**Hand-over note: folding cymbal boom stand**

A chain of drum shops wants its own floor stand to sell with mid-priced kits. It holds one cymbal out over the drums on a boom, folds after every gig, and must not sag or creep while it is played. They expect 20,000 a year. Price matters, but it must not feel like a beginner's stand.

What they asked for:

- With the boom level, the top of the cymbal post reaches at least 1.45 m. Height adjusts through at least 650 mm.
- The cymbal's centre reaches at least 350 mm out from the column.
- It carries 3 kg at full reach with the boom over a leg, as drummers set it, and can do so standing in a circle 800 mm across.
- Players tighten by hand, about 2 N m. At that, the height setting holds 200 N along the column. Strong players reach 3 N m, and nothing may break.
- The boom can be set to within 5° of any angle from level to upright. The cymbal's own tilt sets to within 2°, through at least 90°, and the cymbal can lie level on a level boom.
- It also serves as a plain upright stand, with no spare boom in the player's way.
- Height and direction come back the next night without measuring.
- Folded, it goes in the bag they already sell: 1,000 mm long and 150 mm across inside.
- Mass is 4 kg at most, without the cymbal.

It must fit the usual 12.7 mm cymbal hole and M8 cymbal nuts. Anything that needs a tool takes the 5.5 mm square drum key. The cymbal must swing freely and never touch metal. Expect sweat, damp vans and stage floors; they want a bright finish.

We have the normal music-hardware shop and suppliers: welding, plating, painting, presswork, forging, turning and milling, tube and wire work, die casting in zinc and aluminium, plastics and rubber moulding, felt, springs and fasteners.

The designer's answer:

**1. What the loads come to**

- Three kilograms is 29.4 N. I aim for about 400 mm of reach, which gives 12 N m at the boom's pivot. I size for 15 N m to cover the boom's own weight.
- Hand torque becomes screw force by F = T/(0.2 d). At 2 N m an M6 screw gives 1,670 N and an M8 gives 1,250 N. At 3 N m they give 2,500 N and 1,880 N.
- I take friction as 0.15 throughout. That has to be tested.

**2. Two draws, because of the bag**

One draw tube is simpler. For 650 mm of travel, with 60 mm left in the clamp, its base tube must be about 688 mm long. Folded, with clamp, head and arm, the stand is then about 1,095 mm long and misses the bag.

I use three steel tubes: 28.6 x 510, 22.2 x 490 and 19.05 x 450 mm. Two draws give 754 mm of travel. All have 1.2 mm walls; at 15 N m the middle one sees 46 MPa in the groove that marks its limit, clear of its pin hole.

The top tube's end is swaged to 17.4 mm to seat in the pivot head. That keeps the full wall and gives 65 MPa. Turned down instead, a 1.2 mm tube would be left with under 0.4 mm, and a 2 mm tube would weigh 0.13 kg more.

**3. Legs that lock with one screw**

- Each leg is a single 20 x 3 mm steel bar with two kinks, and a brace 184 mm between pivots. The legs hang from a collar that slides on the base tube; the braces stand on a fixed collar at its foot.
- With 200 N on top and the stand's and cymbal's own weight, each foot carries about 89 N. The boom's 15 N m adds 2 x 15/(3 x 0.336) = 30 N to the foot under it. At 119 N, with a lever of 171 mm to the brace rivet, that leg sees 104 MPa through the rivet hole, against a yield of 235. Doubling the bars would add 0.65 kg for strength that isn't needed.
- Near the working spread, one degree of leg moves the collar 4.4 mm but the column only 0.84 mm. The collar therefore feels about a fifth of the load, some 51 N. One M6 wing screw, pressing a curved zinc shoe on the tube, holds about 500 N.
- The feet touch at a radius of 336 mm, and the rubber reaches 354 mm.

**4. Clamps that grip a thin tube without marking it**

A bare screw tip would scratch the chrome at every setting and let the tube rock. Instead the screw runs in a captive steel nut and pushes a steel plate against a slit nylon bushing. The bore is relieved in the middle, so it grips above and below the screw. Holding force is 2 x 0.15 x 1,670 = 500 N.

Above each clamp a slit ring stays locked on the inner tube. Its tongue drops into a notch in the collar, which brings back height and direction as long as the ring stays where it was set. It closes with a drum-key screw.

**5. Teeth for the boom, cones for the cymbal**

- *Boom pivot.* Plain friction faces at a mean radius of 16.5 mm would hold 0.15 x 1,250 x 0.0165 = 3.1 N m, against 15. So the head and the boom holder have 44 face teeth, in steps of 8.2°. The load puts 910 N on the teeth. Their 30° flanks turn 525 N of that into a parting force, which the 1,250 N bolt covers.
- *Boom.* It is a 12 mm steel bar, wedged by an eye bolt into two 60° vees. The same pull seats the teeth. The boom lies on the tube's axis, so when upright it slides down inside the column. Rolling is the tighter case: a cymbal held out sideways gives 29.4 x 0.104 = 3.1 N m, against about 3.4 N m of grip on a smooth bar. That leaves little for blows, so the knurl starts at the boom's tail and the vees hold it at full reach too.
- *Tilter.* Teeth of this size would be far too coarse for 2°. Flat discs with the bolt through the pivot would hold 3.9 N m against 3.1, which leaves little for blows. I use two hinged jaws that close on a double cone. The hinge is 20 mm from the pivot and the bolt 22.5 mm, so the cones get 2.1 times the bolt's force and hold about 16 N m.

**6. The cymbal's seat**

A nylon sleeve 12 mm across covers the M8 post. Two 15 mm felts and a 1 mm cymbal stack to 31 mm on a 30 mm sleeve. The wing nut locks on the sleeve and squeezes the felts by only 1 mm.

The post's shoulder stands 86 mm above the tilter's pivot. At 51 mm the edge of a 15 inch cymbal, 31 mm deep, would hang 29 mm above a level boom and meet it after about 9° of rock. At 86 mm it hangs 64 mm above and clears the bar to about 20°.

**7. Joining steel to zinc**

Pressing tubes into thin zinc sockets would leave the castings stressed for life. Tubes and boom slip in up to a shoulder with retaining compound, and a pin backs each bond. The post, the tilter bolt and the wing-screw studs are cast in.

**8. Making it at 20,000 a year**

- **Collars, locks, pivot head, holder, stem, jaws, wings, shoe:** zinc die castings. They need draft, cored heavy places, and 0.25 mm a side for bores that are machined.
- **Tubes:** sawn, chamfered and drilled; the inner two get a shallow turned groove, and the top one's end is swaged.
- **Legs:** blanked and pierced from 3 mm steel.
- **Braces:** folded in a progressive die from 1.8 mm sheet, with holes clear of the bends.
- **Boom:** turned from free-cutting bar, grooved and knurled.
- **Post, bolts, studs, collar pins:** cold-headed; all but the pins have rolled threads.
- **Pressure plates:** stamped flat.
- **Bushings and seat:** moulded PA6. **Feet:** moulded rubber, with a slot tighter than the leg.
- **Felts:** cut from sheet. **Two springs:** coiled in stainless wire.
- **Finish:** chrome on what shows, thin on rolled threads; zinc plate on the pressure plates and collar pins. The base tube's warning is to be printed on the chrome, above where the leg collar slides; it isn't in the model yet.
- **Bought:** nine semi-tubular rivets, twelve shims, two M6 nuts, washers, four spring pins, two drum-key screws.

**9. Order of assembly**

1. Bond and pin the lower clamp collar to the base tube. Drop in nut and plate, snap in the bushing, fit the wing screw.
2. Slide the leg collar and its shoe up from below and fit its screw. Bond and pin the brace collar.
3. Rivet on braces and legs with their washers; push on the feet.
4. Build the middle tube with its clamp and lock, and lower it in. Do the same with the top tube, pivot head and lock.
5. Bond and pin the stem to the boom. Close the jaws on its cones with spring, hinge pin, washer and wing nut.
6. Fit spring, holder and eye bolt to the head. Pass the boom through, then add washer and wing nut.
7. Stack washer, seat, felt, cymbal, felt and wing nut on the post.

**10. Check against the brief**

| Target | Verdict |
|---|---|
| Post top 1.45 m, boom level | Met: 1.64 m, with 60 mm of each tube in its clamp |
| 650 mm of height | Met: 754 mm |
| 350 mm reach | Met: 403 mm |
| 3 kg over a leg, in an 800 mm circle | Met by calculation: the feet need 707 mm. The cymbal hangs 67 mm past the foot: 3 x 67 = 200 kg mm, against 3.95 x 336 = 1,330 before the arm's overhang |
| 200 N at 2 N m | About 500 N calculated; to be tested |
| Nothing breaks at 3 N m | To be tested |
| Boom angle within 5° | Met: steps of 8.2°, so 4.1° off at worst, level to upright. Above about 45° the boom's tail must first be drawn into the holder |
| Tilt to 2°, through 90°, level on a level boom | Met: stepless, 137°, and 12° past square |
| Upright use | Met: the boom stows in the column, 12.3 mm over its knurl in a 15 mm bore |
| No sag or creep in play | Not shown: on a smooth bar the boom's roll has 3.4 N m against 3.1. The knurl's grip under blows has to be measured, and the clamps' hold once the nylon has settled. If the boom slips, its vees must be narrower |
| Settings repeat | **Missed** if the stand is closed for the bag: both locks must then be slackened and moved. They keep a setting only when the tubes are lifted out and packed separately. A leaflet in the box tells players to pack it so, in three pieces with the locks left on. The tubes then lie between the folded legs: lower collar, lock and the lock's ear reach 20 + 19 + 29 = 68 mm from the middle, and the bag has 75. That has to be tried in the bag |
| Bag 1,000 x 150 mm | Met: about 980 mm long, 128 mm across |
| 4 kg | Not shown: 3.95 kg calculated leaves 50 g for the plating, whose mass has to be worked out and the stand weighed. If it is over, the castings must lose metal |
| 12.7 mm hole, M8 nuts, drum key | Met: 12 mm sleeve, M8 post, 5.5 mm squares on both lock screws |
| Free swing, no metal contact | Sleeve and felts keep the cymbal off the post. Over a level boom a 15 inch cymbal clears the bar to about 20° of rock, but the pivot only to about 16° when the boom is drawn in and the edge lies over it (hard strokes to be tested). **Missed** for a 3 kg ride over a level boom: 22 inches across and in proportion 45 mm deep, it meets the bar after about 10°. The leaflet tells players to raise the boom by two teeth for it. This stays open: the buyer must accept that, or the post must be taller |
| Damp, sweat, bright finish | Chromed where it shows, but for zinc-plated rivets and large washers; shims and spring pins are bare steel, greased or oiled, and must be stainless if they rust. Corrosion to be tested |
| Mid price | Not costed; that needs quotes for 20,000 a year before release |

**Weak spots**

- Between two legs, 3 kg at full reach tips the stand. The cymbal's moment is 3 x (403 - 168) = 705 kg mm. The stand's is at most 3.95 x 168 = 664, before the arm's own overhang is taken off. The warning on the base tube is to tell players to set the boom over a leg.
- The mass has almost nothing in hand. It takes both the swaged top tube and the 3 mm legs: with a turned 2 mm tube and 4 mm legs the stand would weigh 3.95 + 0.13 + 0.21 = 4.29 kg. How far the thin legs sway has to be tested.
- Nothing stops a tube from being lifted right out of its clamp. Each inner tube therefore has a line, a groove 0.2 mm deep, that shows above its lock when only 60 mm is left in the clamp.
- The tilter's hinge carries about 2.1 kN at 3 N m. I rib both jaws there, and it is the first thing to test.

I hold the release of the model that follows until the quotes are in, the tests and weighing above are done and the three pieces have been tried in the bag. The buyer must also say whether packing it so, raising the boom for a 3 kg ride, and a mere warning against tipping will do; I have no answer yet.

design.py (build123d, millimetres) builds the pieces and their assembly, and ends with product, the parts list, where each made piece names the folder of its shop programs. Its other words: bodies: what moves as one, the first standing still; joins: how the copies of a body hold; joints: a tree, each at 0 in the pose drawn; after: joints that move first; holds_by: the pair that keeps a setting, or hand, or load; lifted: off the floor for this move; stops: copies that meet at the end of a range; loops: pins that close a linkage; springs: their two ends; order: each copy with the way it comes from, and how far; show: about six seconds of the product at work; set: formed after fitting; comes_out: pulls right out; prop: only held or worked on; carries: the load of its use; yearly: how many are made in a year; spec: the ratings, loads, sizes and flows of such a product; turn: leaves its place by turning. Part 1 of 2:

FILE: design.py
"""Cymbal boom stand: folding tripod, three telescoping tubes, toothed boom pivot and stepless tilter."""

from collections import namedtuple
from math import acos, cos, degrees, radians, sin, tan

from build123d import *


UP = (Align.CENTER, Align.CENTER, Align.MIN)
DOWN = (Align.CENTER, Align.CENTER, Align.MAX)
OUT = (Align.MIN, Align.CENTER)

# Castings and fits
DRAFT, CORE_DRAFT, SEAT_DRAFT = 1.5, 2.5, 1.3
STOCK = 0.25  # a side, in cored holes that are machined
# Tubes and boom slip into their sockets up to a shoulder, wet with retaining compound, and are turned until the pin goes in
BOND = 0.2  # play of a socket on tube as bought; half of it on a turned or swaged end
PIN_D, PIN_WALL, PIN_CHAMFER, PIN_SLOT = 3, 0.6, 0.6, 0.36  # ISO 8752 spring pins
CROSS_PIN_L, HINGE_PIN_L = 16, 20
COLLAR_PIN_D, COLLAR_PIN_L, COLLAR_PIN_EDGE, COLLAR_PIN_TIGHT = 4, 5, 0.15, 0.02
COLLAR_PIN_HEAD, COLLAR_PIN_HEAD_H = 7, 1.5  # its head stops it short of the tube's bore

# Tubes
BASE_D, BASE_L = 28.6, 510
MIDDLE_D, MIDDLE_L = 22.2, 490
UPPER_D, UPPER_L = 19.05, 450
WALL, EDGE = 1.2, 0.3
NECK_BORE, NECK_L, NECK_TAPER = 17.5, 20, 8  # the upper tube's end is swaged, which keeps its wall
NECK_D, NECK_DEPTH = NECK_BORE - BOND / 2, NECK_L - 0.2  # its chamfer seats on the cone at the socket's end

# Tripod
LEG_WAYS = (0, 120, 240)
HINGE_R = 35  # of the rivets in both collars
LEG_W, LEG_T, KINK, KINK_R = 20, 3, 18, 60
LEG_TOP, LEG_MID, LEG_LOW, LEG_END = 40, 140, 185, 79  # rivet, kink, brace rivet, kink, end
LEG_SLOPE, LEG_SPREAD, LEG_FOLDED = 47, 34.5, 88.9  # as set, and at the two stops
BRACE_L, BRACE_T, BRACE_BEND, BRACE_W = 184, 1.8, 1, 15
EAR_END, EAR_R, WEB_BACK = 8, 5, 15
RIVET_D, RIVET_HOLE, RIVET_HEAD, RIVET_ROLL = 5, 5.2, 9, 7.5
SHIM_D, SHIM_BORE, SHIM_T, PIVOT_PLAY = 10, 5.06, 1, 0.3  # greased DIN 988 shims
GAP = LEG_T + 2 * SHIM_T + PIVOT_PLAY  # inside forks and braces
BRACE_GRIP, FORK_GRIP = GAP + 2 * BRACE_T, 13
RING_D, BRACE_COLLAR_H, LEG_COLLAR_H = 39, 22, 20
LUG_R, FORK_END = 8, 9
BRACE_PIN_WAY, BRACE_LIP = 60, 2  # the base tube stands on the lip
LEG_BOSS_X, LEG_BOSS_W = 29, 15
SLIDE_BORE = BASE_D + 0.3
SHOE_W, SHOE_T, SHOE_LIP, SHOE_LIP_T, SHOE_PLAY, SHOE_R = 16, 3.5, 3, 1.8, 0.3, 14.35
KEYWAY_X, PAD_X, PAD_W = 18.5, 22, 23  # the shoe's room and the wall round it
FOOT_FROM, FOOT_W, FOOT_T, SOLE_T = 33, 30, 16, 24  # FOOT_FROM: past the lower kink
SOLE_CENTRE, SOLE_R, SOLE_BAND = (14, 42), 35, 11
FOOT_WINDOWS = ((14, 11, 9), (27, 13, 10), (41, 15, 12))  # place along the leg, width, height
TREAD_FROM, TREAD_PITCH, TREADS, TREAD_W = 190, 16, 5, 2.5  # the first two are angles round the sole
TOE_RIB_L, TOE_RIB_W = 24, 5
FOOT_SQUEEZE = 0.6

# Height clamps
Clamp = namedtuple("Clamp", "socket_d outer_bore inner top_d foot_d height boss_x lock_d")
LOWER = Clamp(BASE_D + BOND, BASE_D - 2 * WALL, MIDDLE_D, 40, 34.5, 56, 29, 38)
UPPER = Clamp(MIDDLE_D + BOND, MIDDLE_D - 2 * WALL, UPPER_D, 35.5, 30, 52, 26.5, 34)
SOCKET_H, SEAT_Z, COLLAR_PIN_Z = 22, 25, 12
WINDOW_Z, WINDOW_H, WINDOW_FROM, WINDOW_TO = 26, 11, 21, 57  # the last two are angles
BOSS_W, BOSS_H, BOSS_WALL, SCREW_DROP = 16, 17.5, 4, 8.5
POCKET_W, POCKET_H = 10.8, 14.6  # for plate and nut
BUSH_WALL, BUSH_PLAY, BUSH_SLIT, BARB, TAB_W, TAB_H = 2.7, 0.25, 4.5, 0.6, 4, 7
BUSH_SUNK, BUSH_LEAD, BUSH_RELIEF = 0.3, 1.5, 0.22
PLATE_W, PLATE_H, PLATE_T = 10, 12, 3
NUT_AF, NUT_H = 10, 5.2  # ISO 4032 M6
LOCK_H, LOCK_SLIT, LOCK_NEAR, LOCK_FAR, LOCK_SCREW_OUT = 12, 2, 9.5, 10.5, 4
LOCK_PLAY = 0.25  # slides on the largest plated tube; the key screw closes it
LEFT_IN, LINE_W, LINE_DEPTH = 60, 1, 0.2  # an inner tube's line shows above its lock when only LEFT_IN is in the clamp
TONGUE_W, TONGUE_H = 8, 4  # at the back, where the lock keys into its collar
MIDDLE_OUT, UPPER_OUT = 153, 133  # as set: from a collar's top to the casting above it

# Wing screws (M6) and wing nuts (M8)
WING_OUTLINE = ((6.5, 0), (11, 5), (20.5, 7.5), (20.5, 16), (15, 19.5), (0, 20))
WING_H, WING_HUB, WING_TIP, WING_RIB, NUT_HUB_H = 20, 13, 5, 1.5, 4
PANEL_X, PANEL_Z, PANEL_SIZE, PANEL_WEB = 9.5, 12, 8, 4
M6, M6_CLEAR, M8, M8_DRILL = 6, 6.6, 8, 6.8
STUD_THREAD, STUD_NECK, STUD_D = 20, 6, 8.5
STUD_IN, NUT_DRILL, NUT_TAP, NUT_ENGAGED = 16, 19.5, 17.5, 15

# Boom pivot; y is measured from the tube's axis, so that the boom can stow in the tube
HEAD_D, HEAD_T, HEAD_FACE, HEAD_WALL, HEAD_BEVEL = 40, 10, 14, 3.5, 5
HEAD_NECK, HEAD_DROP, HEAD_SOCKET, HEAD_PIN_Z = 24, 44, 23, 8
HEAD_PIN_SUNK = 1.3  # so that it passes the tube's wall, and clears a stowed boom
TEETH, TOOTH_IN, TOOTH_OUT, TOOTH_H, TOOTH_GAP, FLANK = 44, 14, 19, 1.15, 1.3, 30
HOLDER_H, HOLDER_FLOOR, HOLDER_WALL = 19, 3, 4.5
VEE_ANGLE, VEE_W, VEE_LAND = 60, 14, 8  # the boom wedges in two vees, which are long enough to bridge its grooves
EYE_D, EYE_L, EYE_HOLE = 18, 19, 13
EYE_Y, BOLT_HOLE = -8.8, 8.5  # the eye's shoulder, and the holes for M8 bolts
BOOM_D, BOOM_L, BOOM_TAIL = 12, 373, 214
SPIGOT_BORE, SPIGOT_L = 10, 14
SPIGOT_D = SPIGOT_BORE - BOND / 2
KNURL_FROM, KNURL_TO, KNURL_DEPTH = 0, 332, 0.15  # from the tail on; the crests rise as much, to 12.3
GROOVES, GROOVE_R, GROOVE_D = (128, 198, 268), 6, 11
BOOM_ANGLE, BOOM_ROLL = 3 * 360 / TEETH, 8  # as set

# Tilter; z lies along the post and y along the pivot
STEM_L, STEM_DROP, STEM_SOCKET_D, STEM_SOCKET_L, STEM_T = 50, 3, 16, 17, 6
NOTCH_X, NOTCH_Z = -27.5, 1  # the neck dips under the hinge, so that the post goes past square to the boom
CONE_R, CONE_H, CONE_ANGLE, CONE_BORE = 12, 4.5, 30, 12
JAW_GAP, JAW_BASE, JAW_FRONT, JAW_BACK = 4, 9, 21, 13  # from the stem's middle
JAW_WEB, JAW_PAD_D, JAW_PAD_T, KNUCKLE_PLAY, KNUCKLE_HOLE = 7.5, 26, 3.5, 0.4, 3.2
BLOCK, BLOCK_FACE = (36, 28), (18, 14)
HINGE_X, HINGE_Y, HINGE_FOOT, KNUCKLE_R = -20, 9.2, -9, 4
KNUCKLE_Z, KNUCKLE_H, HINGE_TOP = 12.5, 7, 22  # the front jaw's knuckle lies high, clear of the neck
FRONT_RIB_LOW, FRONT_RIB_HIGH, FRONT_RIB_H = 10, 17, 6  # its edges' lengths from the hinge, and its height; it clears the stem's rim
REAR_RIB_MIDDLE, REAR_RIB_END, REAR_RIB_W = (-9, 15.5), (-14, 18.5), 5
BLOCK_CORES = ((12.5, 9), (12.5, -9), (-12.5, 9), (-14, -6))  # outward and down; the last lies below the rib
BOLT_X, BOLT_SEAT, BOLT_HEAD_D, BOLT_HEAD_H = 22.5, 11, 12, 2.5
CUP_D, CUP_FLOOR = 18, 8  # round the tilter spring
POST_D, POST_BOSS_D, POST_BOSS_Z, POST_SHOULDER = 9.5, 14.5, 22, 86  # so tall that a rocking cymbal clears a level boom
POST_ROOT, ROOT_GROOVE_D, ROOT_GROOVE_W = 12, 6.8, 2  # cast into the rear jaw
FLANGE_D, FLANGE_T = 14, 2  # under the support washer
POST_LEAN = 23.5  # as set, from upright

# Springs, drawn as plain tubes of their fitted length
SPRING_WIRE, SPRING_D, SPRING_COILS = 1, 11.5, 3
PIVOT_SPRING_L, PIVOT_SPRING_FREE = HEAD_T - HEAD_WALL + TOOTH_GAP, 14
TILTER_SPRING_L, TILTER_SPRING_FREE = JAW_GAP + CUP_FLOOR, 17

# Cymbal seat: a 12 mm sleeve for the standard 12.7 mm cymbal hole
FELT_D, FELT_T = 40, 15
SUPPORT_T, BOOM_WASHER_T, TILTER_WASHER_T = 1.5, 2, 1.6
SEAT_D, SEAT_T, SLEEVE_D, SLEEVE_L = 39, 2, 12, 30  # the nut locks on the sleeve, and squeezes the felts by 1 mm
CYMBAL_D, CYMBAL_T, CYMBAL_HOLE, CYMBAL_H, BELL_D, BELL_H = 381, 1, 12.7, 31, 108, 17
CYMBAL_HANG, CYMBAL_SWING = 5, 10  # it rocks between the felts, and hangs nearer level than the post
TONE_FROM, TONE_PITCH, TONE_COUNT, TONE_DEPTH, TONE_R = 70, 10, 12, 0.1, 12  # lathed rings


def slope(angle):
    return tan(radians(angle))


def polar(length, angle):
    return Vector(length * cos(radians(angle)), length * sin(radians(angle)))


def knee(leg_slope):
    """From a leg's top rivet to its brace rivet: outward and down."""
    return polar(LEG_TOP, leg_slope - KINK) + polar(LEG_MID, leg_slope)


def brace_slope(leg_slope):
    return degrees(acos(knee(leg_slope).X / BRACE_L))


def collar_rise(leg_slope):
    """Height of the legs' top rivets over the braces' bottom rivets."""
    return knee(leg_slope).Y + polar(BRACE_L, brace_slope(leg_slope)).Y


# The leg's centre line as set, from its top rivet
LEG_KINK = polar(LEG_TOP, KINK - LEG_SLOPE)
LEG_KNEE = LEG_KINK + polar(LEG_MID, -LEG_SLOPE)
LEG_ANKLE = LEG_KNEE + polar(LEG_LOW, -LEG_SLOPE)
LEG_TOE = LEG_ANKLE + polar(LEG_END, -LEG_SLOPE - KINK)
FOOT_AT = LEG_ANKLE + polar(FOOT_FROM, -LEG_SLOPE - KINK)
FOOT_LEAN = 90 - LEG_SLOPE - KINK
BRACE_SLOPE = brace_slope(LEG_SLOPE)

# Heights over the floor
LEG_COLLAR_Z = SOLE_R - (FOOT_AT + polar(SOLE_CENTRE[0], FOOT_LEAN) + polar(SOLE_CENTRE[1], FOOT_LEAN - 90)).Y
BRACE_COLLAR_Z = LEG_COLLAR_Z - collar_rise(LEG_SLOPE)
BASE_Z = BRACE_COLLAR_Z - BRACE_COLLAR_H / 2 + BRACE_LIP
LOWER_Z = BASE_Z + BASE_L - SOCKET_H
UPPER_Z = LOWER_Z + LOWER.height + MIDDLE_OUT
PIVOT_Z = UPPER_Z + UPPER.height + UPPER_OUT + HEAD_DROP

# Lengths that follow from the stacks
HEAD_FRONT = HEAD_FACE + HEAD_T
EYE_SHANK = EYE_Y + HEAD_FRONT + BOOM_WASHER_T + NUT_ENGAGED
BOLT_L = BOLT_SEAT + JAW_BACK + TILTER_WASHER_T + NUT_ENGAGED
STACK = SUPPORT_T + SEAT_T + SLEEVE_L
POST_THICK, POST_TOP = POST_SHOULDER - POST_BOSS_Z, STACK + NUT_ENGAGED
POST_L, BOLT_NECK = POST_ROOT + POST_THICK + POST_TOP, BOLT_SEAT - JAW_GAP
EYE_AT = EYE_SHANK - EYE_Y - (EYE_HOLE - BOOM_D) / 2
BOLT_THREAD, POST_THREAD = NUT_ENGAGED + 5, NUT_ENGAGED + 10

# Headed pieces, as (diameter, length) from z = 0 upward; their knurls are drawn plain
STUD_STEPS = ((M6, STUD_THREAD), (STUD_D, STUD_NECK + STUD_IN))
EYE_STEPS = ((M8, EYE_SHANK), (EYE_D, EYE_L))
BOLT_STEPS = ((M8, BOLT_L), (BOLT_HEAD_D, BOLT_HEAD_H))
POST_STEPS = ((M8, POST_ROOT), (POST_D, POST_THICK - FLANGE_T), (FLANGE_D, FLANGE_T), (M8, POST_TOP))
COLLAR_PIN_STEPS = ((COLLAR_PIN_D + COLLAR_PIN_TIGHT, COLLAR_PIN_L), (COLLAR_PIN_HEAD, COLLAR_PIN_HEAD_H))


def drilled(d, depth):
    """A blind hole down from z = 0, with the drill's point."""
    with BuildPart() as hole:
        with BuildSketch(Plane.XZ):
            Polygon((0, 0), (0, -depth - d / 2 / slope(59)), (d / 2, -depth), (d / 2, 0), align=None)
        revolve(axis=Axis.Z)
    return hole.part


def core(d, depth, draft=SEAT_DRAFT, tip=0.5):
    """A cored hole down from z = 0, d across at its mouth, with that radius at its floor."""
    with BuildPart() as pin:
        Cone(d / 2 - depth * slope(draft), d / 2, depth, align=DOWN)
        if tip:
            fillet(pin.edges().sort_by(Axis.Z)[0], tip)
    return pin.part


def drill_core(d, depth):
    """The round-nosed core of a blind hole that is then drilled."""
    return core(d - 2 * STOCK, depth + d / 6, DRAFT, tip=d / 3)


def ring(outer, bore, height):
    with BuildPart() as part:
        with BuildSketch():
            Circle(outer / 2)
            Circle(bore / 2, mode=Mode.SUBTRACT)
        extrude(amount=height)
    return part.part


def radial(way, r, z=0):
    """A plane at radius r that looks outward."""
    return Plane(polar(r, way) + Vector(0, 0, z), z_dir=polar(1, way))


# Tubes: the origin is at the lower end


Tube = namedtuple("Tube", "d wall length neck holes")  # neck: (radius, depth) from the top; holes: (diameter, way, height)
COLLAR_HOLE, PIN_DOWN = COLLAR_PIN_D + 0.1, SOCKET_H - COLLAR_PIN_Z
BASE_TUBE = Tube(BASE_D, WALL, BASE_L, None, ((PIN_D, BRACE_PIN_WAY, BRACE_COLLAR_H / 2 - BRACE_LIP), (COLLAR_HOLE, 90, BASE_L - PIN_DOWN)))
MIDDLE_TUBE = Tube(MIDDLE_D, WALL, MIDDLE_L, None, ((COLLAR_HOLE, 90, MIDDLE_L - PIN_DOWN),))
UPPER_TUBE = Tube(UPPER_D, WALL, UPPER_L, ((NECK_D / 2, 0), (NECK_D / 2, NECK_L), (UPPER_D / 2, NECK_L + NECK_TAPER)),
                  ((PIN_D, 270, UPPER_L - NECK_L + HEAD_PIN_Z),))


def tube(t):
    bore, top = t.d / 2 - t.wall, t.neck or [(t.d / 2, 0)]
    with BuildPart() as part:
        with BuildSketch(Plane.XZ) as wall:
            Polygon((bore, 0), (t.d / 2, 0), *[(r, t.length - z) for r, z in reversed(top)], *[(r - t.wall, t.length - z) for r, z in top], align=None)
            corners = wall.vertices().group_by(Axis.Y)
            chamfer(corners[0] + corners[-1], EDGE)
        revolve(axis=Axis.Z)
        for d, way, z in t.holes:
            with Locations(radial(way, t.d / 2, z)):
                Hole(d / 2, 2 * t.wall)
    return part.part


def lined_tube(t):
    """An inner tube, with the line that shows how far it may be drawn."""
    with BuildPart() as part:
        add(tube(t))
        with Locations((0, 0, LEFT_IN + LOCK_H)):
            add(ring(t.d + 1, t.d - 2 * LINE_DEPTH, LINE_W), mode=Mode.SUBTRACT)
    return part.part


def make_base_tube():
    return tube(BASE_TUBE)


def make_middle_tube():
    return lined_tube(MIDDLE_TUBE)


def make_upper_tube():
    return lined_tube(UPPER_TUBE)


# Tripod


def cored_ring(bore, height):
    """The two core pins of a ring that is parted at its middle."""
    with BuildPart() as pins:
        with Locations((0, 0, height / 2)):
            add(core(bore - 2 * STOCK, height / 2, CORE_DRAFT, tip=0))
        mirror(about=Plane.XY)
    return pins.part


def tap_core(depth):
    """The cored lead of an M6 hole."""
    return core(5 - STOCK, depth)


def brace_socket():
    """The cored socket for the base tube, and the hole in its lip."""
    with BuildPart() as room:
        with Locations((0, 0, BRACE_COLLAR_H / 2)):
            add([core(LOWER.socket_d - 2 * STOCK, BRACE_COLLAR_H - BRACE_LIP, tip=0), core(LOWER.outer_bore - 1, BRACE_COLLAR_H, tip=0)])
    return room.part


def make_brace_collar(machined=True):
    with BuildPart() as collar:
        with BuildSketch() as plan:
            Circle(RING_D / 2)
            with PolarLocations(0, len(LEG_WAYS)):
                Rectangle(HINGE_R + 2 * LUG_R, GAP - PIVOT_PLAY, align=OUT)
            fillet(plan.vertices().sort_by_distance((0, 0))[:6], 2)
        extrude(amount=BRACE_COLLAR_H / 2, both=True, taper=DRAFT)
        with BuildSketch(Plane.XZ) as side:
            Rectangle(RING_D / 2 + 0.2, BRACE_COLLAR_H, align=OUT)
            fillet(side.vertices().group_by(Axis.X)[-1], 1.5)
            Rectangle(HINGE_R, 2 * LUG_R, align=OUT)
            with Locations((HINGE_R, 0)):
                Circle(LUG_R)
        revolve(axis=Axis.Z, mode=Mode.INTERSECT)
        add(brace_socket(), mode=Mode.SUBTRACT)
        if machined:
            with Locations((0, 0, BRACE_COLLAR_H / 2)):
                Hole(LOWER.socket_d / 2, BRACE_COLLAR_H - BRACE_LIP)
            with Locations(*[Rot(Z=way) * Pos(HINGE_R, 0) * Rot(X=90) for way in LEG_WAYS]):
                Hole(RIVET_HOLE / 2, GAP)
            with Locations(radial(BRACE_PIN_WAY, RING_D / 2)):
                Hole(PIN_D / 2, RING_D / 4)
    return collar.part


LEG_BOSS = radial(180, LEG_BOSS_X)

def make_leg_collar(machined=True):
    with BuildPart() as collar:
        with BuildSketch() as plan:
            Circle(RING_D / 2)
            with PolarLocations(0, len(LEG_WAYS)):
                Rectangle(HINGE_R + FORK_END, FORK_GRIP, align=OUT)
            fillet(plan.vertices().sort_by_distance((0, 0))[:6], 4)
            with PolarLocations(RING_D / 2 + 0.5, len(LEG_WAYS)):
                RectangleRounded(HINGE_R, GAP, 1.5, align=OUT, mode=Mode.SUBTRACT)
        extrude(amount=LEG_COLLAR_H / 2, both=True, taper=DRAFT)
        with BuildSketch(Plane.XZ) as side:
            Rectangle(HINGE_R + FORK_END + 0.6, LEG_COLLAR_H, align=OUT)
            chamfer(side.vertices().group_by(Axis.X)[-1], 5)
        revolve(axis=Axis.Z, mode=Mode.INTERSECT)
        with BuildSketch():  # the wall round the shoe
            with Locations((-PAD_X, 0)):
                RectangleRounded(PAD_X, PAD_W, 3, align=OUT)
        extrude(amount=LEG_COLLAR_H / 2, both=True, taper=DRAFT)
        with BuildSketch():  # boss of the wing screw
            with Locations((-LEG_BOSS_X, 0)):
                RectangleRounded(LEG_BOSS_X / 2, LEG_BOSS_W, 2, align=OUT)
        extrude(amount=LEG_BOSS_W / 2, both=True, taper=DRAFT)
        with BuildSketch(Plane.XZ):  # a bead round each mouth of the bore
            with Locations(*[(SLIDE_BORE / 2 + 1.5, side * LEG_COLLAR_H / 2) for side in (1, -1)]):
                Circle(1.2)
        revolve(axis=Axis.Z)
        with BuildSketch():  # the shoe's keyway
            with Locations((-KEYWAY_X, 0)):
                RectangleRounded(KEYWAY_X, SHOE_W + SHOE_PLAY, 0.5, align=OUT)
        extrude(amount=LEG_COLLAR_H, both=True, taper=-SEAT_DRAFT, mode=Mode.SUBTRACT)
        add([cored_ring(SLIDE_BORE, LEG_COLLAR_H), LEG_BOSS * tap_core(LEG_BOSS_X - KEYWAY_X - 1)], mode=Mode.SUBTRACT)
        if machined:
            Hole(SLIDE_BORE / 2)
            with Locations(*[Rot(Z=way) * Pos(HINGE_R, 0) * Rot(X=90) for way in LEG_WAYS]):
                Hole(RIVET_HOLE / 2, FORK_GRIP)
            with Locations(LEG_BOSS):
                Hole(M6 / 2, LEG_BOSS_X)
    return collar.part


def make_leg_shoe():
    """Spreads the leg screw's force over the tube, and its lips keep it in the collar; its back lies on z = 0."""
    length = LEG_COLLAR_H + SHOE_PLAY + 2 * SHOE_LIP_T
    with BuildPart() as shoe:
        with BuildSketch():
            RectangleRounded(length, SHOE_W, 0.5)
        extrude(amount=SHOE_T + 2, taper=DRAFT)
        with BuildSketch():
            with GridLocations(length - SHOE_LIP_T, 0, 2, 1):
                RectangleRounded(SHOE_LIP_T, SHOE_W, 0.5)
        extrude(amount=-SHOE_LIP, taper=DRAFT)
        with Locations(Pos(Z=SHOE_T + SHOE_R) * Rot(Y=90)):
            Hole(SHOE_R)
    return shoe.part


def make_leg():
    with BuildPart() as leg:
        with BuildSketch():
            with BuildLine():
                FilletPolyline((0, 0), LEG_KINK, LEG_ANKLE, LEG_TOE, radius=KINK_R)
                offset(amount=LEG_W / 2)
            make_face()
            with Locations((0, 0), LEG_KNEE):
                Circle(RIVET_HOLE / 2, mode=Mode.SUBTRACT)
        extrude(amount=LEG_T / 2, both=True)
    return leg.part

def make_brace():
    """A channel, web up; its ears reach round the lug and the leg."""
    with BuildPart() as brace:
        with BuildSketch(Plane.XY.offset(GAP / 2)):
            with Locations((-EAR_END, 0)):
                RectangleRounded(BRACE_L + 2 * EAR_END, BRACE_W, EAR_R, align=OUT)
            with Locations((0, 0), (BRACE_L, 0)):
                Circle(RIVET_HOLE / 2, mode=Mode.SUBTRACT)
        extrude(amount=BRACE_T)
        mirror(about=Plane.XY)
        with BuildSketch(Plane.YZ.offset(WEB_BACK)):
            with Locations((BRACE_W / 2 + BRACE_BEND + BRACE_T, 0)):
                RectangleRounded(BRACE_W, BRACE_GRIP, BRACE_BEND + BRACE_T, align=(Align.MAX, Align.CENTER))
            with Locations((BRACE_W / 2 + BRACE_BEND, 0)):
                RectangleRounded(BRACE_W, GAP, BRACE_BEND, align=(Align.MAX, Align.CENTER), mode=Mode.SUBTRACT)
        extrude(amount=BRACE_L - 2 * WEB_BACK)
    return brace.part


def foot_slot():
    with BuildPart() as slot:
        with BuildSketch():
            SlotCenterPoint((0, 0), (0, FOOT_FROM - LEG_END), LEG_W - FOOT_SQUEEZE)
        extrude(amount=(LEG_T - FOOT_SQUEEZE) / 2, both=True)
    return slot.part


def make_foot():
    """The leg comes down the y axis; +x is the outer edge."""
    centre = Vector(SOLE_CENTRE[0], -SOLE_CENTRE[1])
    heel, toe = centre + polar(SOLE_R, 175), centre + polar(SOLE_R, 275)
    with BuildPart() as foot:
        with BuildSketch():  # the sole, a wider band round heel and toe
            with BuildLine():
                top, tip = Vector(-FOOT_W / 2 - 0.5, -3), toe + (0, SOLE_BAND)
                Polyline(heel, top, top + (3, 0), heel + (7, 0))
                RadiusArc(heel + (7, 0), tip, -(SOLE_R - 7))
                Line(tip, toe)
                RadiusArc(toe, heel, SOLE_R)
            make_face()
        extrude(amount=SOLE_T / 2, both=True)
        with BuildSketch(Plane.YZ) as width:
            Polygon((0, -FOOT_T / 2 + 1), (0, FOOT_T / 2 - 1), (centre.Y, SOLE_T / 2 - 0.5), (-LEG_END, SOLE_T / 2 - 0.1),
                    (-LEG_END, 0.1 - SOLE_T / 2), (centre.Y, 0.5 - SOLE_T / 2), align=None)
            fillet(width.vertices().group_by(Axis.X)[1], KINK_R)
        extrude(amount=SOLE_R, both=True, mode=Mode.INTERSECT)
        with BuildPart() as body:
            with BuildSketch():
                Polygon((FOOT_W / 2, 2), (-FOOT_W / 2, 2), heel + (2, 0), centre + polar(SOLE_R - 2, 225), (FOOT_W / 2, toe.Y + 2), align=None)
            extrude(amount=FOOT_T / 2, both=True)
            fillet(body.edges(), 1.5)
            Box(LEG_W + 2, 4, FOOT_T, align=(Align.CENTER, Align.MIN, Align.CENTER), mode=Mode.SUBTRACT)
        with BuildSketch():  # a rib behind the toe
            Polygon(tip, (FOOT_W / 2 - 0.5, tip.Y + TOE_RIB_L), (FOOT_W / 2 - 2, tip.Y - 1), align=None)
        extrude(amount=TOE_RIB_W / 2, both=True)
        with BuildSketch():  # tread and windows
            with Locations(*[centre + polar(SOLE_R, TREAD_FROM + n * TREAD_PITCH) for n in range(TREADS)]):
                Circle(TREAD_W / 2)
            for along, wide, high in FOOT_WINDOWS:
                with Locations((0, -along)):
                    Ellipse(wide / 2, high / 2)
        extrude(amount=SOLE_T, both=True, mode=Mode.SUBTRACT)
        add(foot_slot(), mode=Mode.SUBTRACT)
    return foot.part


# Height clamps: the origin is at the collar's lower end, and the screw comes from -x


def seat_r(c, z):
    """Radius of the bushing's seat."""
    return c.inner / 2 + BUSH_WALL + (z - SEAT_Z) * slope(SEAT_DRAFT)


def pad_x(c):
    """The bushing's flat, on which the plate bears."""
    return -seat_r(c, c.height)


def pin_seat(c):
    """The face on which the collar pin's head lands."""
    return radial(90, c.outer_bore / 2 + COLLAR_PIN_L + 0.1, COLLAR_PIN_Z)


def collar_seat(c):
    """The room for bushing, plate and nut, and the notch for the memory lock's tongue."""
    with BuildPart() as room:
        with Locations((0, 0, c.height)):
            add(core(2 * seat_r(c, c.height), c.height - SEAT_Z))
        with BuildSketch(Plane.XY.offset(c.height)):
            with Locations((BOSS_WALL - c.boss_x - POCKET_H * slope(SEAT_DRAFT), 0)):
                RectangleRounded(c.boss_x, POCKET_W, 0.8, align=OUT)
        extrude(amount=-POCKET_H, taper=SEAT_DRAFT)
        with BuildSketch(Plane.XY.offset(c.height)):
            Rectangle(TONGUE_W, c.top_d / 2 + 2, align=(Align.CENTER, Align.MIN))
        extrude(amount=-TONGUE_H - 0.5, taper=SEAT_DRAFT)
    return room.part


def collar_socket(c):
    """The cored socket for the outer tube, and the way through for the inner one."""
    with BuildPart() as room:
        with Locations(Rot(X=180)):
            add([core(c.socket_d - 2 * STOCK, SOCKET_H, tip=0), core(c.inner + 1.8, SEAT_Z, tip=0)])
    return room.part


def height_collar(c, machined):
    r, near = c.top_d / 2, c.top_d / 2 * sin(radians(WINDOW_FROM))
    far = c.top_d * slope(WINDOW_TO)
    with BuildPart() as collar:
        with BuildSketch(Plane.XZ) as side:
            with BuildLine():
                Polyline((c.foot_d / 2, 0), (0, 0), (0, c.height), (r, c.height), (r, WINDOW_Z + WINDOW_H))
                TangentArc((r, WINDOW_Z + WINDOW_H), (c.foot_d / 2, 0), tangent=(0, -1))
            make_face()
            fillet([v for v in side.vertices() if v.X > 1 and not 1 < v.Y < c.height - 1], 0.8)
        revolve(axis=Axis.Z)
        with BuildSketch(Plane.XZ):
            with Locations((-c.boss_x, c.height - BOSS_H)):
                RectangleRounded(c.boss_x, 2 * BOSS_H, 1.5, align=Align.MIN)
        extrude(amount=BOSS_W / 2, both=True, taper=DRAFT)
        split(bisect_by=Plane.XY.offset(c.height), keep=Keep.BOTTOM)
        with BuildPart(mode=Mode.SUBTRACT):  # four windows, each over a flute
            with BuildSketch():
                Polygon((near + 0.5, -near), (near - 0.5, -c.top_d), (far, -c.top_d), (near * slope(WINDOW_TO), -near), align=None)
            extrude(amount=c.height, dir=(0, 0, 1))
            with BuildSketch():
                Rectangle(c.foot_d - 2.4, c.foot_d - 2.4, rotation=45)
            extrude(amount=WINDOW_Z, mode=Mode.SUBTRACT)
            split(bisect_by=Plane((0, -near, WINDOW_Z + WINDOW_H), z_dir=(0, slope(DRAFT), 1)), keep=Keep.BOTTOM)
            mirror(about=Plane.YZ)
            mirror(about=Plane.XZ)
        add([collar_seat(c), collar_socket(c), pin_seat(c).offset(3) * core(COLLAR_PIN_HEAD + 1.5, 3, 2 * CORE_DRAFT, tip=0.4)], mode=Mode.SUBTRACT)
        if machined:
            Cylinder(c.socket_d / 2, SOCKET_H, align=UP, mode=Mode.SUBTRACT)
            with Locations(radial(180, c.boss_x, c.height - SCREW_DROP)):
                Hole(M6_CLEAR / 2, BOSS_WALL + 1)
            with Locations(pin_seat(c)):
                Hole(COLLAR_PIN_D / 2, COLLAR_PIN_L)
    return collar.part


def make_lower_collar(machined=True):
    return height_collar(LOWER, machined)


def make_upper_collar(machined=True):
    return height_collar(UPPER, machined)


TAB_TOP = WINDOW_Z + WINDOW_H - 0.2


def bushing_reliefs(c):
    """The flats above the tabs, and the lead-in for the tube."""
    bore = (c.inner + BUSH_PLAY) / 2
    with BuildPart() as reliefs:
        with BuildSketch(Plane.XY.offset(TAB_TOP)):
            with PolarLocations(seat_r(c, TAB_TOP) - 0.4, 4, start_angle=45):
                Rectangle(2 * BUSH_WALL, TAB_W + 0.4, align=OUT)
        extrude(amount=c.height - TAB_TOP, taper=-SEAT_DRAFT)
        with Locations((0, 0, c.height - BUSH_SUNK)):
            Cone(bore, bore + BUSH_LEAD, BUSH_LEAD, align=DOWN)
    return reliefs.part


def bushing(c):
    """A slit sleeve whose four tabs snap into the windows; it grips the tube at both ends, either side of the screw, and its lip keeps plate and nut in."""
    top, lip = c.height - BUSH_SUNK, c.height - POCKET_H + PLATE_H + 0.4
    with BuildPart() as bush:
        with Locations((0, 0, top)):
            add(core(2 * seat_r(c, top) - 0.1, top - SEAT_Z))
        with BuildSketch(Plane.XY.offset(top)):
            with Locations((pad_x(c), 0)):
                Rectangle(2 * BUSH_WALL, PLATE_W, align=OUT)
        extrude(amount=c.height - POCKET_H - top + 0.2, taper=0.5)
        with BuildSketch(Plane.XY.offset(lip)):
            with Locations((BOSS_WALL - c.boss_x + 0.5, 0)):
                Rectangle(c.boss_x / 2, PLATE_W - 1, align=OUT)
        extrude(amount=top - lip)
        r = seat_r(c, TAB_TOP)
        with BuildSketch(*[Plane.XZ.rotated((0, 0, way)) for way in range(45, 360, 90)]):
            Polygon((r - 1, TAB_TOP - TAB_H), (r + BARB, TAB_TOP - 1), (r + BARB, TAB_TOP), (r - 1, TAB_TOP), align=None)
        extrude(amount=TAB_W / 2, both=True)
        add(bushing_reliefs(c), mode=Mode.SUBTRACT)
        with BuildSketch(Plane.XZ):  # the bore is relieved between its ends; the slit lets it open off its core
            bore, mouth = (c.inner + BUSH_PLAY) / 2, top - BUSH_LEAD
            Polygon((0, SEAT_Z), (bore, SEAT_Z), (bore + BUSH_RELIEF, (SEAT_Z + mouth) / 2), (bore, mouth), (0, mouth), align=None)
        revolve(axis=Axis.Z, mode=Mode.SUBTRACT)
        with BuildSketch(Plane.XY.offset(top)):
            Rectangle(c.top_d, BUSH_SLIT, align=OUT)
        extrude(amount=SEAT_Z - top, taper=-SEAT_DRAFT, mode=Mode.SUBTRACT)
    return bush.part


def make_lower_bushing():
    return bushing(LOWER)


def make_upper_bushing():
    return bushing(UPPER)


def make_pressure_plate():
    with BuildPart() as plate:
        with BuildSketch():
            RectangleRounded(PLATE_H, PLATE_W, 1.5)
        extrude(amount=PLATE_T)
    return plate.part


def lock_ears(c):
    """The outer faces of the near and the far ear, on the key screw's axis."""
    x = -c.lock_d / 2 - LOCK_SCREW_OUT
    return Plane((x, -LOCK_NEAR, 0), z_dir=(0, -1, 0)), Plane((x, LOCK_FAR, 0), z_dir=(0, 1, 0))


def lock_cores():
    return core(M6_CLEAR - 2 * STOCK, LOCK_NEAR - LOCK_SLIT - 0.5), tap_core(LOCK_FAR - LOCK_SLIT)


def memory_lock(c, machined):
    r, (near, far) = c.lock_d / 2, lock_ears(c)
    with BuildPart() as lock:
        with BuildSketch():
            with Locations((0, -LOCK_NEAR)):
                Rectangle(c.lock_d, LOCK_NEAR + LOCK_FAR, align=(Align.MAX, Align.MIN))
        extrude(amount=LOCK_H / 2, both=True, taper=DRAFT)
        with BuildSketch(Plane.XZ):
            SlotCenterPoint((0, 0), (far.origin.X, 0), LOCK_H - 0.4)
        extrude(amount=c.lock_d, both=True, mode=Mode.INTERSECT)
        with BuildSketch(Plane.XZ) as side:
            edge = r - LOCK_H / 2 * slope(DRAFT)
            Polygon((0, -LOCK_H / 2), (edge, -LOCK_H / 2), (r, 0), (edge, LOCK_H / 2), (0, LOCK_H / 2), align=None)
            fillet(side.vertices().group_by(Axis.X)[1], 1.2)
        revolve(axis=Axis.Z)
        with BuildSketch():
            Rectangle(c.lock_d, LOCK_SLIT, align=(Align.MAX, Align.CENTER))
        extrude(amount=LOCK_H, both=True, taper=-CORE_DRAFT, mode=Mode.SUBTRACT)
        with BuildSketch():  # the tongue
            with Locations((0, -pad_x(c))):
                RectangleRounded(TONGUE_W, r + pad_x(c) - 0.6, 0.6, align=(Align.CENTER, Align.MIN))
        extrude(amount=-LOCK_H / 2 - TONGUE_H, taper=DRAFT)
        with BuildPart(mode=Mode.SUBTRACT) as pocket:  # cored from below
            with BuildSketch(Plane.XY.offset(-LOCK_H / 2)):
                for start, arc in ((-158, 218), (120, 38)):
                    SlotArc(CenterArc((0, 0), (r + c.inner / 2) / 2, start, arc, mode=Mode.PRIVATE), 2.8)
            extrude(amount=LOCK_H - 3, dir=(0, 0, 1), taper=CORE_DRAFT)
            fillet(pocket.edges().group_by(Axis.Z)[-1], 0.5)
        add([cored_ring(c.inner, LOCK_H), *[ear * pin for ear, pin in zip((near, far), lock_cores())]], mode=Mode.SUBTRACT)
        if machined:
            Hole((c.inner + LOCK_PLAY) / 2)
            with Locations(far.offset(-LOCK_FAR)):
                Hole(M6 / 2)
                Cylinder(M6_CLEAR / 2, LOCK_NEAR, align=DOWN, mode=Mode.SUBTRACT)
    return lock.part


def make_lower_lock(machined=True):
    return memory_lock(LOWER, machined)


def make_upper_lock(machined=True):
    return memory_lock(UPPER, machined)


# Wings: the hub's face lies on z = 0


def wings(hub_h):
    half = [(x, z + hub_h) for x, z in WING_OUTLINE]
    span = max(x for x, _ in half)
    with BuildPart() as part:
        with BuildSketch(Plane.XZ) as outline:
            Polygon((0, -2), (WING_HUB / 2 + 0.4, -2), (WING_HUB / 2 + 0.4, hub_h), *half[1:], align=None)
            mirror(about=Plane.YZ)
            fillet([v for v in outline.vertices() if abs(v.X) > 1 and v.Y > hub_h - 1], 2)
        extrude(amount=WING_HUB, both=True, taper=CORE_DRAFT)
        with BuildSketch():
            Polygon((0, 0), (span + 1, 0), (span + 1, WING_TIP / 2), (0, WING_HUB / 2), align=None)
            mirror(about=Plane.YZ)
            mirror(about=Plane.XZ)
        extrude(amount=2 * WING_H, mode=Mode.INTERSECT)
        with BuildSketch(Plane.XZ):  # a rib along the hub
            with Locations((0, 0.5)):
                Rectangle(WING_RIB, WING_H + hub_h - 1, align=(Align.CENTER, Align.MIN))
        extrude(amount=WING_HUB / 2 + 0.2, both=True, taper=CORE_DRAFT)
        for side in (Plane.XZ, -Plane.XZ):
            with BuildSketch(Plane((0, 0, PANEL_Z + hub_h), (1, 0, 0), side.z_dir).offset(PANEL_WEB / 2)):
                with GridLocations(2 * PANEL_X, 0, 2, 1):
                    RectangleRounded(PANEL_SIZE - 1, PANEL_SIZE - 1, 0.8)
            extrude(amount=WING_HUB / 2, taper=-10, mode=Mode.SUBTRACT)
    return part.part


def make_wing_head():
    with BuildPart() as head:
        add(wings(0))
        with Locations((0, 0, -STUD_THREAD - STUD_NECK)):
            add(make_wing_stud(), mode=Mode.SUBTRACT)
    return head.part


def make_wing_nut(machined=True):
    with BuildPart() as nut:
        add(wings(NUT_HUB_H))
        with Locations(Rot(X=180)):
            add(drill_core(M8_DRILL, NUT_DRILL), mode=Mode.SUBTRACT)
            if machined:
                add(drilled(M8_DRILL, NUT_DRILL), mode=Mode.SUBTRACT)
                Hole(M8 / 2, NUT_TAP)
    return nut.part


def stepped(*steps, edge=0.5):
    """A headed piece along z: (diameter, length) from z = 0 upward, chamfered at both ends."""
    with BuildPart() as part:
        z = 0
        for d, length in steps:
            with Locations((0, 0, z)):
                Cylinder(d / 2, length, align=UP)
            z += length
        ends = part.edges().filter_by(GeomType.CIRCLE).group_by(Axis.Z)
        chamfer(ends[0] + ends[-1], edge)
    return part.part


def make_wing_stud():
    """The thick end is knurled; the head is cast on it."""
    return stepped(*STUD_STEPS)


def make_collar_pin():
    """A knurled drive pin with a flat tip."""
    return stepped(*COLLAR_PIN_STEPS, edge=COLLAR_PIN_EDGE)


# Boom pivot


def teeth():
    """A ring of face teeth on z = 0; two such rings mesh with their floors TOOTH_GAP apart."""
    with BuildPart() as tooth:
        for r in (TOOTH_IN, TOOTH_OUT):
            root = r * slope(90 / TEETH) + TOOTH_GAP / 2 * slope(FLANK)
            with BuildSketch(Plane.YZ.offset(r)):
                Trapezoid(2 * root, TOOTH_H, 90 - FLANK, align=(Align.CENTER, Align.MIN))
        loft()
    with BuildPart() as part:
        with PolarLocations(0, TEETH):
            add(tooth.part)
    return part.part


def head_recess():
    """The spring's room and the eye bolt's hole."""
    with BuildPart() as recess:
        with Locations(Pos(Y=-HEAD_FACE) * Rot(X=-90)):
            add([core(2 * TOOTH_IN - 1, HEAD_T - HEAD_WALL, CORE_DRAFT), core(BOLT_HOLE + 0.5, HEAD_T, tip=0)])
    return recess.part


def head_cores():
    """The tube's socket, the way through for a stowed boom, and a blind pocket that lightens the neck."""
    with BuildPart() as cores:
        for size, depth in (((16, 9, 3), HEAD_SOCKET - 3), ((13, 4.2, 1.8), HEAD_SOCKET + 3)):  # it narrows behind the teeth
            with BuildSketch(Plane.XY.offset(-HEAD_DROP)):
                with Locations((0, HEAD_WALL - HEAD_FRONT)):
                    RectangleRounded(*size, align=(Align.CENTER, Align.MIN))
            extrude(amount=depth, taper=DRAFT)
        with Locations(Pos(Z=-HEAD_DROP) * Rot(X=180)):
            add([core(NECK_BORE - 2 * STOCK, NECK_L, tip=0), core(NECK_D - 2 * WALL + 0.5, HEAD_SOCKET, tip=0)])
    return cores.part


def make_pivot_head(machined=True):
    """The origin lies on the pivot, over the tube."""
    face, foot = Plane.XZ.offset(HEAD_FACE), Plane.XY.offset(-HEAD_DROP)
    with BuildPart() as head:
        with BuildSketch(face) as keyhole:
            Circle(HEAD_D / 2)
            Rectangle(HEAD_NECK, 2 * HEAD_DROP, align=(Align.CENTER, Align.MAX))
            fillet(keyhole.vertices().filter_by_position(Axis.Y, -HEAD_D / 2, -1), 6)
        extrude(amount=HEAD_T, taper=2 * DRAFT)
        chamfer(head.faces().sort_by(Axis.Y)[0].edges(), HEAD_BEVEL)
        with BuildPart():  # the socket
            with BuildSketch(face):
                with Locations((0, HEAD_SOCKET - HEAD_DROP)):
                    Rectangle(HEAD_NECK, HEAD_DROP, align=(Align.CENTER, Align.MAX))
            extrude(amount=-HEAD_FACE - HEAD_NECK, taper=SEAT_DRAFT)
            with BuildSketch(foot):
                Circle(HEAD_NECK / 2 + 0.01)
                Rectangle(HEAD_D, HEAD_FACE, align=(Align.CENTER, Align.MAX))
            extrude(amount=HEAD_DROP, mode=Mode.INTERSECT)
        split(bisect_by=foot)
        with Locations(Pos(0, -HEAD_FACE) * Rot(X=-90)):
            add(teeth())
        add([head_recess(), head_cores()], mode=Mode.SUBTRACT)
        if machined:
            add(-foot * drilled(NECK_BORE, NECK_DEPTH), mode=Mode.SUBTRACT)
            with Locations(radial(270, HEAD_FRONT, HEAD_PIN_Z - HEAD_DROP)):
                Hole(PIN_D / 2, HEAD_FRONT)
    return head.part


BOOM_SEAT = HEAD_FACE - TOOTH_GAP  # the boom's axis over the holder's toothed floor

def make_boom_holder():
    """A toothed cup; the boom lies in two vees of its wall."""
    apex, floor = BOOM_SEAT - BOOM_D / 2 / sin(radians(VEE_ANGLE / 2)), BOOM_SEAT - BOOM_D / 2 - 0.5
    with BuildPart() as holder:
        Cone(HEAD_D / 2, HEAD_D / 2 - HOLDER_H * slope(DRAFT), HOLDER_H, align=UP)
        fillet(holder.edges().group_by(Axis.Z)[-1], 2)
        with BuildPart(mode=Mode.SUBTRACT) as room:
            with BuildSketch(Plane.XY.offset(HOLDER_H)):
                SlotOverall(HEAD_D - 2 * HOLDER_WALL, HEAD_D - 2 * VEE_LAND, rotation=90)
            extrude(amount=HOLDER_FLOOR - HOLDER_H, taper=CORE_DRAFT)
            fillet(room.edges().group_by(Axis.Z)[0], 0.5)
        Hole(BOLT_HOLE / 2)
        with BuildSketch(Plane.YZ):
            flank = slope(VEE_ANGLE / 2)
            Polygon((0, floor), ((floor - apex) * flank, floor), (VEE_W / 2, apex + VEE_W / 2 / flank), (VEE_W / 2 + 0.4, HOLDER_H), (0, HOLDER_H), align=None)
            mirror(about=Plane.YZ)
        extrude(amount=HEAD_D, both=True, mode=Mode.SUBTRACT)
        with Locations(Rot(X=180) * Rot(Z=180 / TEETH)):
            add(teeth())
    return holder.part


def make_eye_bolt():
    with BuildPart() as bolt:
        add(stepped(*EYE_STEPS))
        with Locations(Pos(Z=EYE_AT) * Rot(Y=90)):
            Hole(EYE_HOLE / 2)
    return bolt.part


def make_boom():
    """The knurl is drawn plain."""
    with BuildPart() as boom:
        add(stepped((BOOM_D, BOOM_L), (SPIGOT_D, SPIGOT_L)))
        with Locations(*[(0, 0, z) for z in GROOVES]):
            Torus(GROOVE_D / 2 + GROOVE_R, GROOVE_R, mode=Mode.SUBTRACT)
        with Locations(Pos(0, 0, BOOM_L + SPIGOT_L / 2) * Rot(Y=90)):
            Hole(PIN_D / 2)
    return boom.part

# Tilter: the jaws' origin lies on its pivot, the stem's on the boom's axis, STEM_DROP higher


def make_tilter_stem(machined=True):
    """Socket, flat neck and double cone; the boom comes from -x."""
    shoulder, r = STEM_SOCKET_L - STEM_L, STEM_SOCKET_D / 2
    with BuildPart() as stem:
        with BuildSketch():
            Polygon((-STEM_L, 0), (-STEM_L, r - 0.8), (0.8 - STEM_L, r), (shoulder, r), (shoulder + 4, STEM_T / 2 - 1), (shoulder + 4, 0), align=None)
        revolve(axis=Axis.X)
        with BuildSketch(Plane.XZ) as neck:
            Polygon((shoulder - 2, r + 1), (shoulder - 2, -r - 1), (0, -STEM_DROP - CONE_R), (0, NOTCH_Z), (NOTCH_X, NOTCH_Z), (NOTCH_X - 2.5, r), align=None)
            fillet(neck.vertices().sort_by_distance((NOTCH_X, NOTCH_Z))[:2], 2)
            with Locations((0, -STEM_DROP)):
                Circle(CONE_R + 0.3)
        extrude(amount=STEM_T / 2, both=True, taper=2 * DRAFT)
        for side in (90, -90):
            with Locations(Pos(Z=-STEM_DROP) * Rot(X=side) * Pos(Z=STEM_T / 2)):
                Cone(CONE_R, CONE_R - CONE_H * slope(CONE_ANGLE), CONE_H, align=UP)
                with Locations((0, 0, CONE_H)):
                    add(core(CONE_BORE + 1, CONE_H + STEM_T / 2, CORE_DRAFT, tip=0), mode=Mode.SUBTRACT)
        with Locations(radial(180, STEM_L)):
            add(drill_core(SPIGOT_BORE, SPIGOT_L + 1), mode=Mode.SUBTRACT)
            if machined:
                add(drilled(SPIGOT_BORE, SPIGOT_L + 1), mode=Mode.SUBTRACT)
        if machined:
            with Locations((SPIGOT_L / 2 - STEM_L, 0, 0)):
                Hole(PIN_D / 2)
    return stem.part


def cone_seat():
    """A jaw's seat for the stem's cone, down from the jaw's face."""
    return core(2 * (CONE_R - (JAW_GAP - STEM_T / 2) * slope(CONE_ANGLE)), CONE_H, CONE_ANGLE)


BOLT_IN_JAW = Pos(BOLT_X, BOLT_L - BOLT_SEAT) * Rot(X=90)
POST_IN_JAW = Pos(0, JAW_BACK, POST_BOSS_Z - POST_ROOT)


def make_front_jaw(machined=True):
    """It is cast round the bolt's neck."""
    face = Plane.XZ.offset(JAW_GAP)
    with BuildPart() as jaw:
        with BuildSketch(face):
            with Locations((-1.5, 0)):
                RectangleRounded(BLOCK[0] + 4, BLOCK[1] + 0.6, 1)
            with Locations((HINGE_X - KNUCKLE_R, KNUCKLE_Z)):
                RectangleRounded(3 * KNUCKLE_R, KNUCKLE_H, 0.8, align=OUT)
        extrude(amount=JAW_BASE - JAW_GAP, taper=2 * DRAFT)
        for y, size in ((JAW_BASE, BLOCK), (JAW_FRONT, BLOCK_FACE)):  # the faceted block
            with BuildSketch(Plane.XZ.offset(y)):
                Rectangle(*size)
        loft()
        with BuildSketch(face):  # the bolt's ear
            SlotCenterPoint((BOLT_X - 4, 0), (BOLT_X, 0), CUP_D - 1)
        extrude(amount=BOLT_SEAT - JAW_GAP, taper=2 * DRAFT)
        with BuildPart():  # the knuckle reaches back over the stem's neck
            with BuildSketch(face):
                with Locations((HINGE_X, KNUCKLE_Z)):
                    RectangleRounded(2 * KNUCKLE_R, KNUCKLE_H, 0.8)
            extrude(amount=-JAW_GAP - HINGE_Y - KNUCKLE_R, taper=SEAT_DRAFT)
            with BuildSketch():
                SlotCenterPoint((HINGE_X, -JAW_GAP), (HINGE_X, HINGE_Y), 2 * KNUCKLE_R)
            extrude(amount=HINGE_TOP, mode=Mode.INTERSECT)
        with BuildSketch(face) as rib:  # a rib between the jaws ties the knuckle into the block
            low, high = KNUCKLE_Z - KNUCKLE_H / 2, (BLOCK[1] + 0.6) / 2
            Polygon((HINGE_X, low), (HINGE_X + FRONT_RIB_LOW, low), (HINGE_X + FRONT_RIB_HIGH, high), (HINGE_X, high), align=None)
            fillet(rib.vertices().sort_by(Axis.X)[-2:], 0.8)
        extrude(amount=-FRONT_RIB_H, taper=SEAT_DRAFT)
        with Locations(Pos(0, -JAW_GAP) * Rot(X=-90)):
            add(cone_seat(), mode=Mode.SUBTRACT)
        add(BOLT_IN_JAW * make_tilter_bolt(), mode=Mode.SUBTRACT)
        with Locations(Pos(Y=-JAW_GAP) * Rot(X=-90)):  # the block is cored out
            with Locations((0, 0, -CONE_H)):
                add(core(17, JAW_FRONT - JAW_GAP - CONE_H - 3, 15), mode=Mode.SUBTRACT)
            with Locations(*BLOCK_CORES):
                add(core(5, 6, 2 * CORE_DRAFT), mode=Mode.SUBTRACT)
        if machined:
            with Locations((HINGE_X, HINGE_Y)):
                Hole(KNUCKLE_HOLE / 2)
    return jaw.part


def make_rear_jaw(machined=True):
    """It is cast round the post's root."""
    back, cup = Plane.XZ.offset(-JAW_BACK), JAW_BACK + STEM_T / 2 - 1
    with BuildPart() as jaw:
        with BuildSketch(back) as plate:
            edge = HINGE_X - KNUCKLE_R - 0.3
            Polygon((edge, HINGE_TOP), (edge, HINGE_FOOT), (0, HINGE_FOOT), (0, CONE_R), (edge / 2, HINGE_TOP), align=None)
            fillet([v for v in plate.vertices() if v.X < -1], 1)
            Polygon((0, -BLOCK[1] / 2), (BOLT_X, 1 - CUP_D / 2), (BOLT_X, CUP_D / 2 - 1), (0, BLOCK[1] / 2), align=None)
            with Locations((HINGE_X + KNUCKLE_R + KNUCKLE_PLAY, KNUCKLE_Z)):
                RectangleRounded(4 * KNUCKLE_R, KNUCKLE_H + KNUCKLE_PLAY, 0.8, align=(Align.MAX, Align.CENTER), mode=Mode.SUBTRACT)
        extrude(amount=JAW_BACK - JAW_GAP, taper=DRAFT)
        with BuildSketch():  # thin webs and round knuckles
            with Locations((edge - 0.1, JAW_BACK)):
                RectangleRounded(4 * BOLT_X, 2 * JAW_WEB, KNUCKLE_R, align=OUT)
        extrude(amount=2 * HINGE_TOP, both=True, mode=Mode.INTERSECT)
        with Locations(back):
            Cone(BLOCK[1] / 2 + 0.8, BLOCK[1] / 2 + 0.4, JAW_BACK - JAW_GAP, align=UP)
            with Locations((BOLT_X, 0)):
                Cone(CUP_D / 2, CUP_D / 2 - cup * slope(DRAFT), cup, align=UP)
        with Locations(-back):  # a pad behind the cone's seat
            Cone(JAW_PAD_D / 2, JAW_PAD_D / 2 - JAW_PAD_T / 2, JAW_PAD_T, align=UP)
        with BuildSketch(back):  # a rib ties the hinge's upper ear to the post's boss
            SlotCenterPoint(REAR_RIB_MIDDLE, REAR_RIB_END, REAR_RIB_W)
        extrude(amount=-JAW_PAD_T, taper=4 * CORE_DRAFT)
        with Locations(Pos(BOLT_X, JAW_BACK - cup) * Rot(X=90)):
            add([core(SPRING_D + 1.8, cup - JAW_BACK + CUP_FLOOR, CORE_DRAFT), core(BOLT_HOLE + 1, cup, tip=0)], mode=Mode.SUBTRACT)
        with BuildSketch(Plane.YZ):  # the post's boss
            r = JAW_BACK + POST_BOSS_D / 2
            Polygon((JAW_BACK, 6), (r, 11), (r, POST_BOSS_Z - 1.5), (r - 1.5, POST_BOSS_Z), (JAW_BACK, POST_BOSS_Z), align=None)
        revolve(axis=Axis((0, JAW_BACK, 0), (0, 0, 1)))
        with Locations(Pos(0, JAW_GAP) * Rot(X=90)):
            add(cone_seat(), mode=Mode.SUBTRACT)
        add(POST_IN_JAW * make_post(), mode=Mode.SUBTRACT)
        if machined:
            with Locations((HINGE_X, HINGE_Y, HINGE_TOP)):
                add(drilled(PIN_D, HINGE_PIN_L + 2), mode=Mode.SUBTRACT)
    return jaw.part


def make_tilter_bolt():
    """The neck is knurled."""
    return stepped(*BOLT_STEPS)


def make_post():
    """Knurled and grooved root, flange, and the usual M8 thread for a cymbal nut."""
    with BuildPart() as post:
        add(stepped(*POST_STEPS))
        with Locations((0, 0, ROOT_GROOVE_W)):
            add(ring(POST_D, ROOT_GROOVE_D, ROOT_GROOVE_W), mode=Mode.SUBTRACT)
    return post.part


def make_pivot_spring():
    return ring(SPRING_D, SPRING_D - 2 * SPRING_WIRE, PIVOT_SPRING_L)


def make_tilter_spring():
    return ring(SPRING_D, SPRING_D - 2 * SPRING_WIRE, TILTER_SPRING_L)


# Cymbal seat


def make_seat():
    lean = (SLEEVE_L + SEAT_T) * slope(0.6)
    with BuildPart() as seat:
        with BuildSketch(Plane.XZ) as side:
            Polygon((M8 / 2 + 0.1 + lean, 0), (SEAT_D / 2, 0), (SEAT_D / 2 - 0.1, SEAT_T), (SLEEVE_D / 2, SEAT_T),
                    (SLEEVE_D / 2 - lean, SEAT_T + SLEEVE_L), (M8 / 2 + 0.1, SEAT_T + SLEEVE_L), align=None)
            fillet(side.vertices().sort_by_distance((SLEEVE_D / 2, SEAT_T))[0], 0.8)
        revolve(axis=Axis.Z)
    return seat.part


def make_felt():
    return ring(FELT_D, SLEEVE_D, FELT_T)


def cymbal_line():
    """The cymbal's underside, from its hole to its edge: crown, bell and bow."""
    with BuildLine() as line:
        crown = Line((CYMBAL_HOLE / 2, 0), (FELT_D / 2, 0))
        bell = TangentArc(crown @ 1, (BELL_D / 2, -BELL_H), tangent=(1, 0))
        SagittaArc(bell @ 1, (CYMBAL_D / 2, -CYMBAL_H), 2)
        fillet(line.vertices().sort_by(Axis.X)[2], 8)
    return line.wire()


def cymbal_top():
    return cymbal_line().offset_2d(CYMBAL_T, side=Side.LEFT, closed=False)
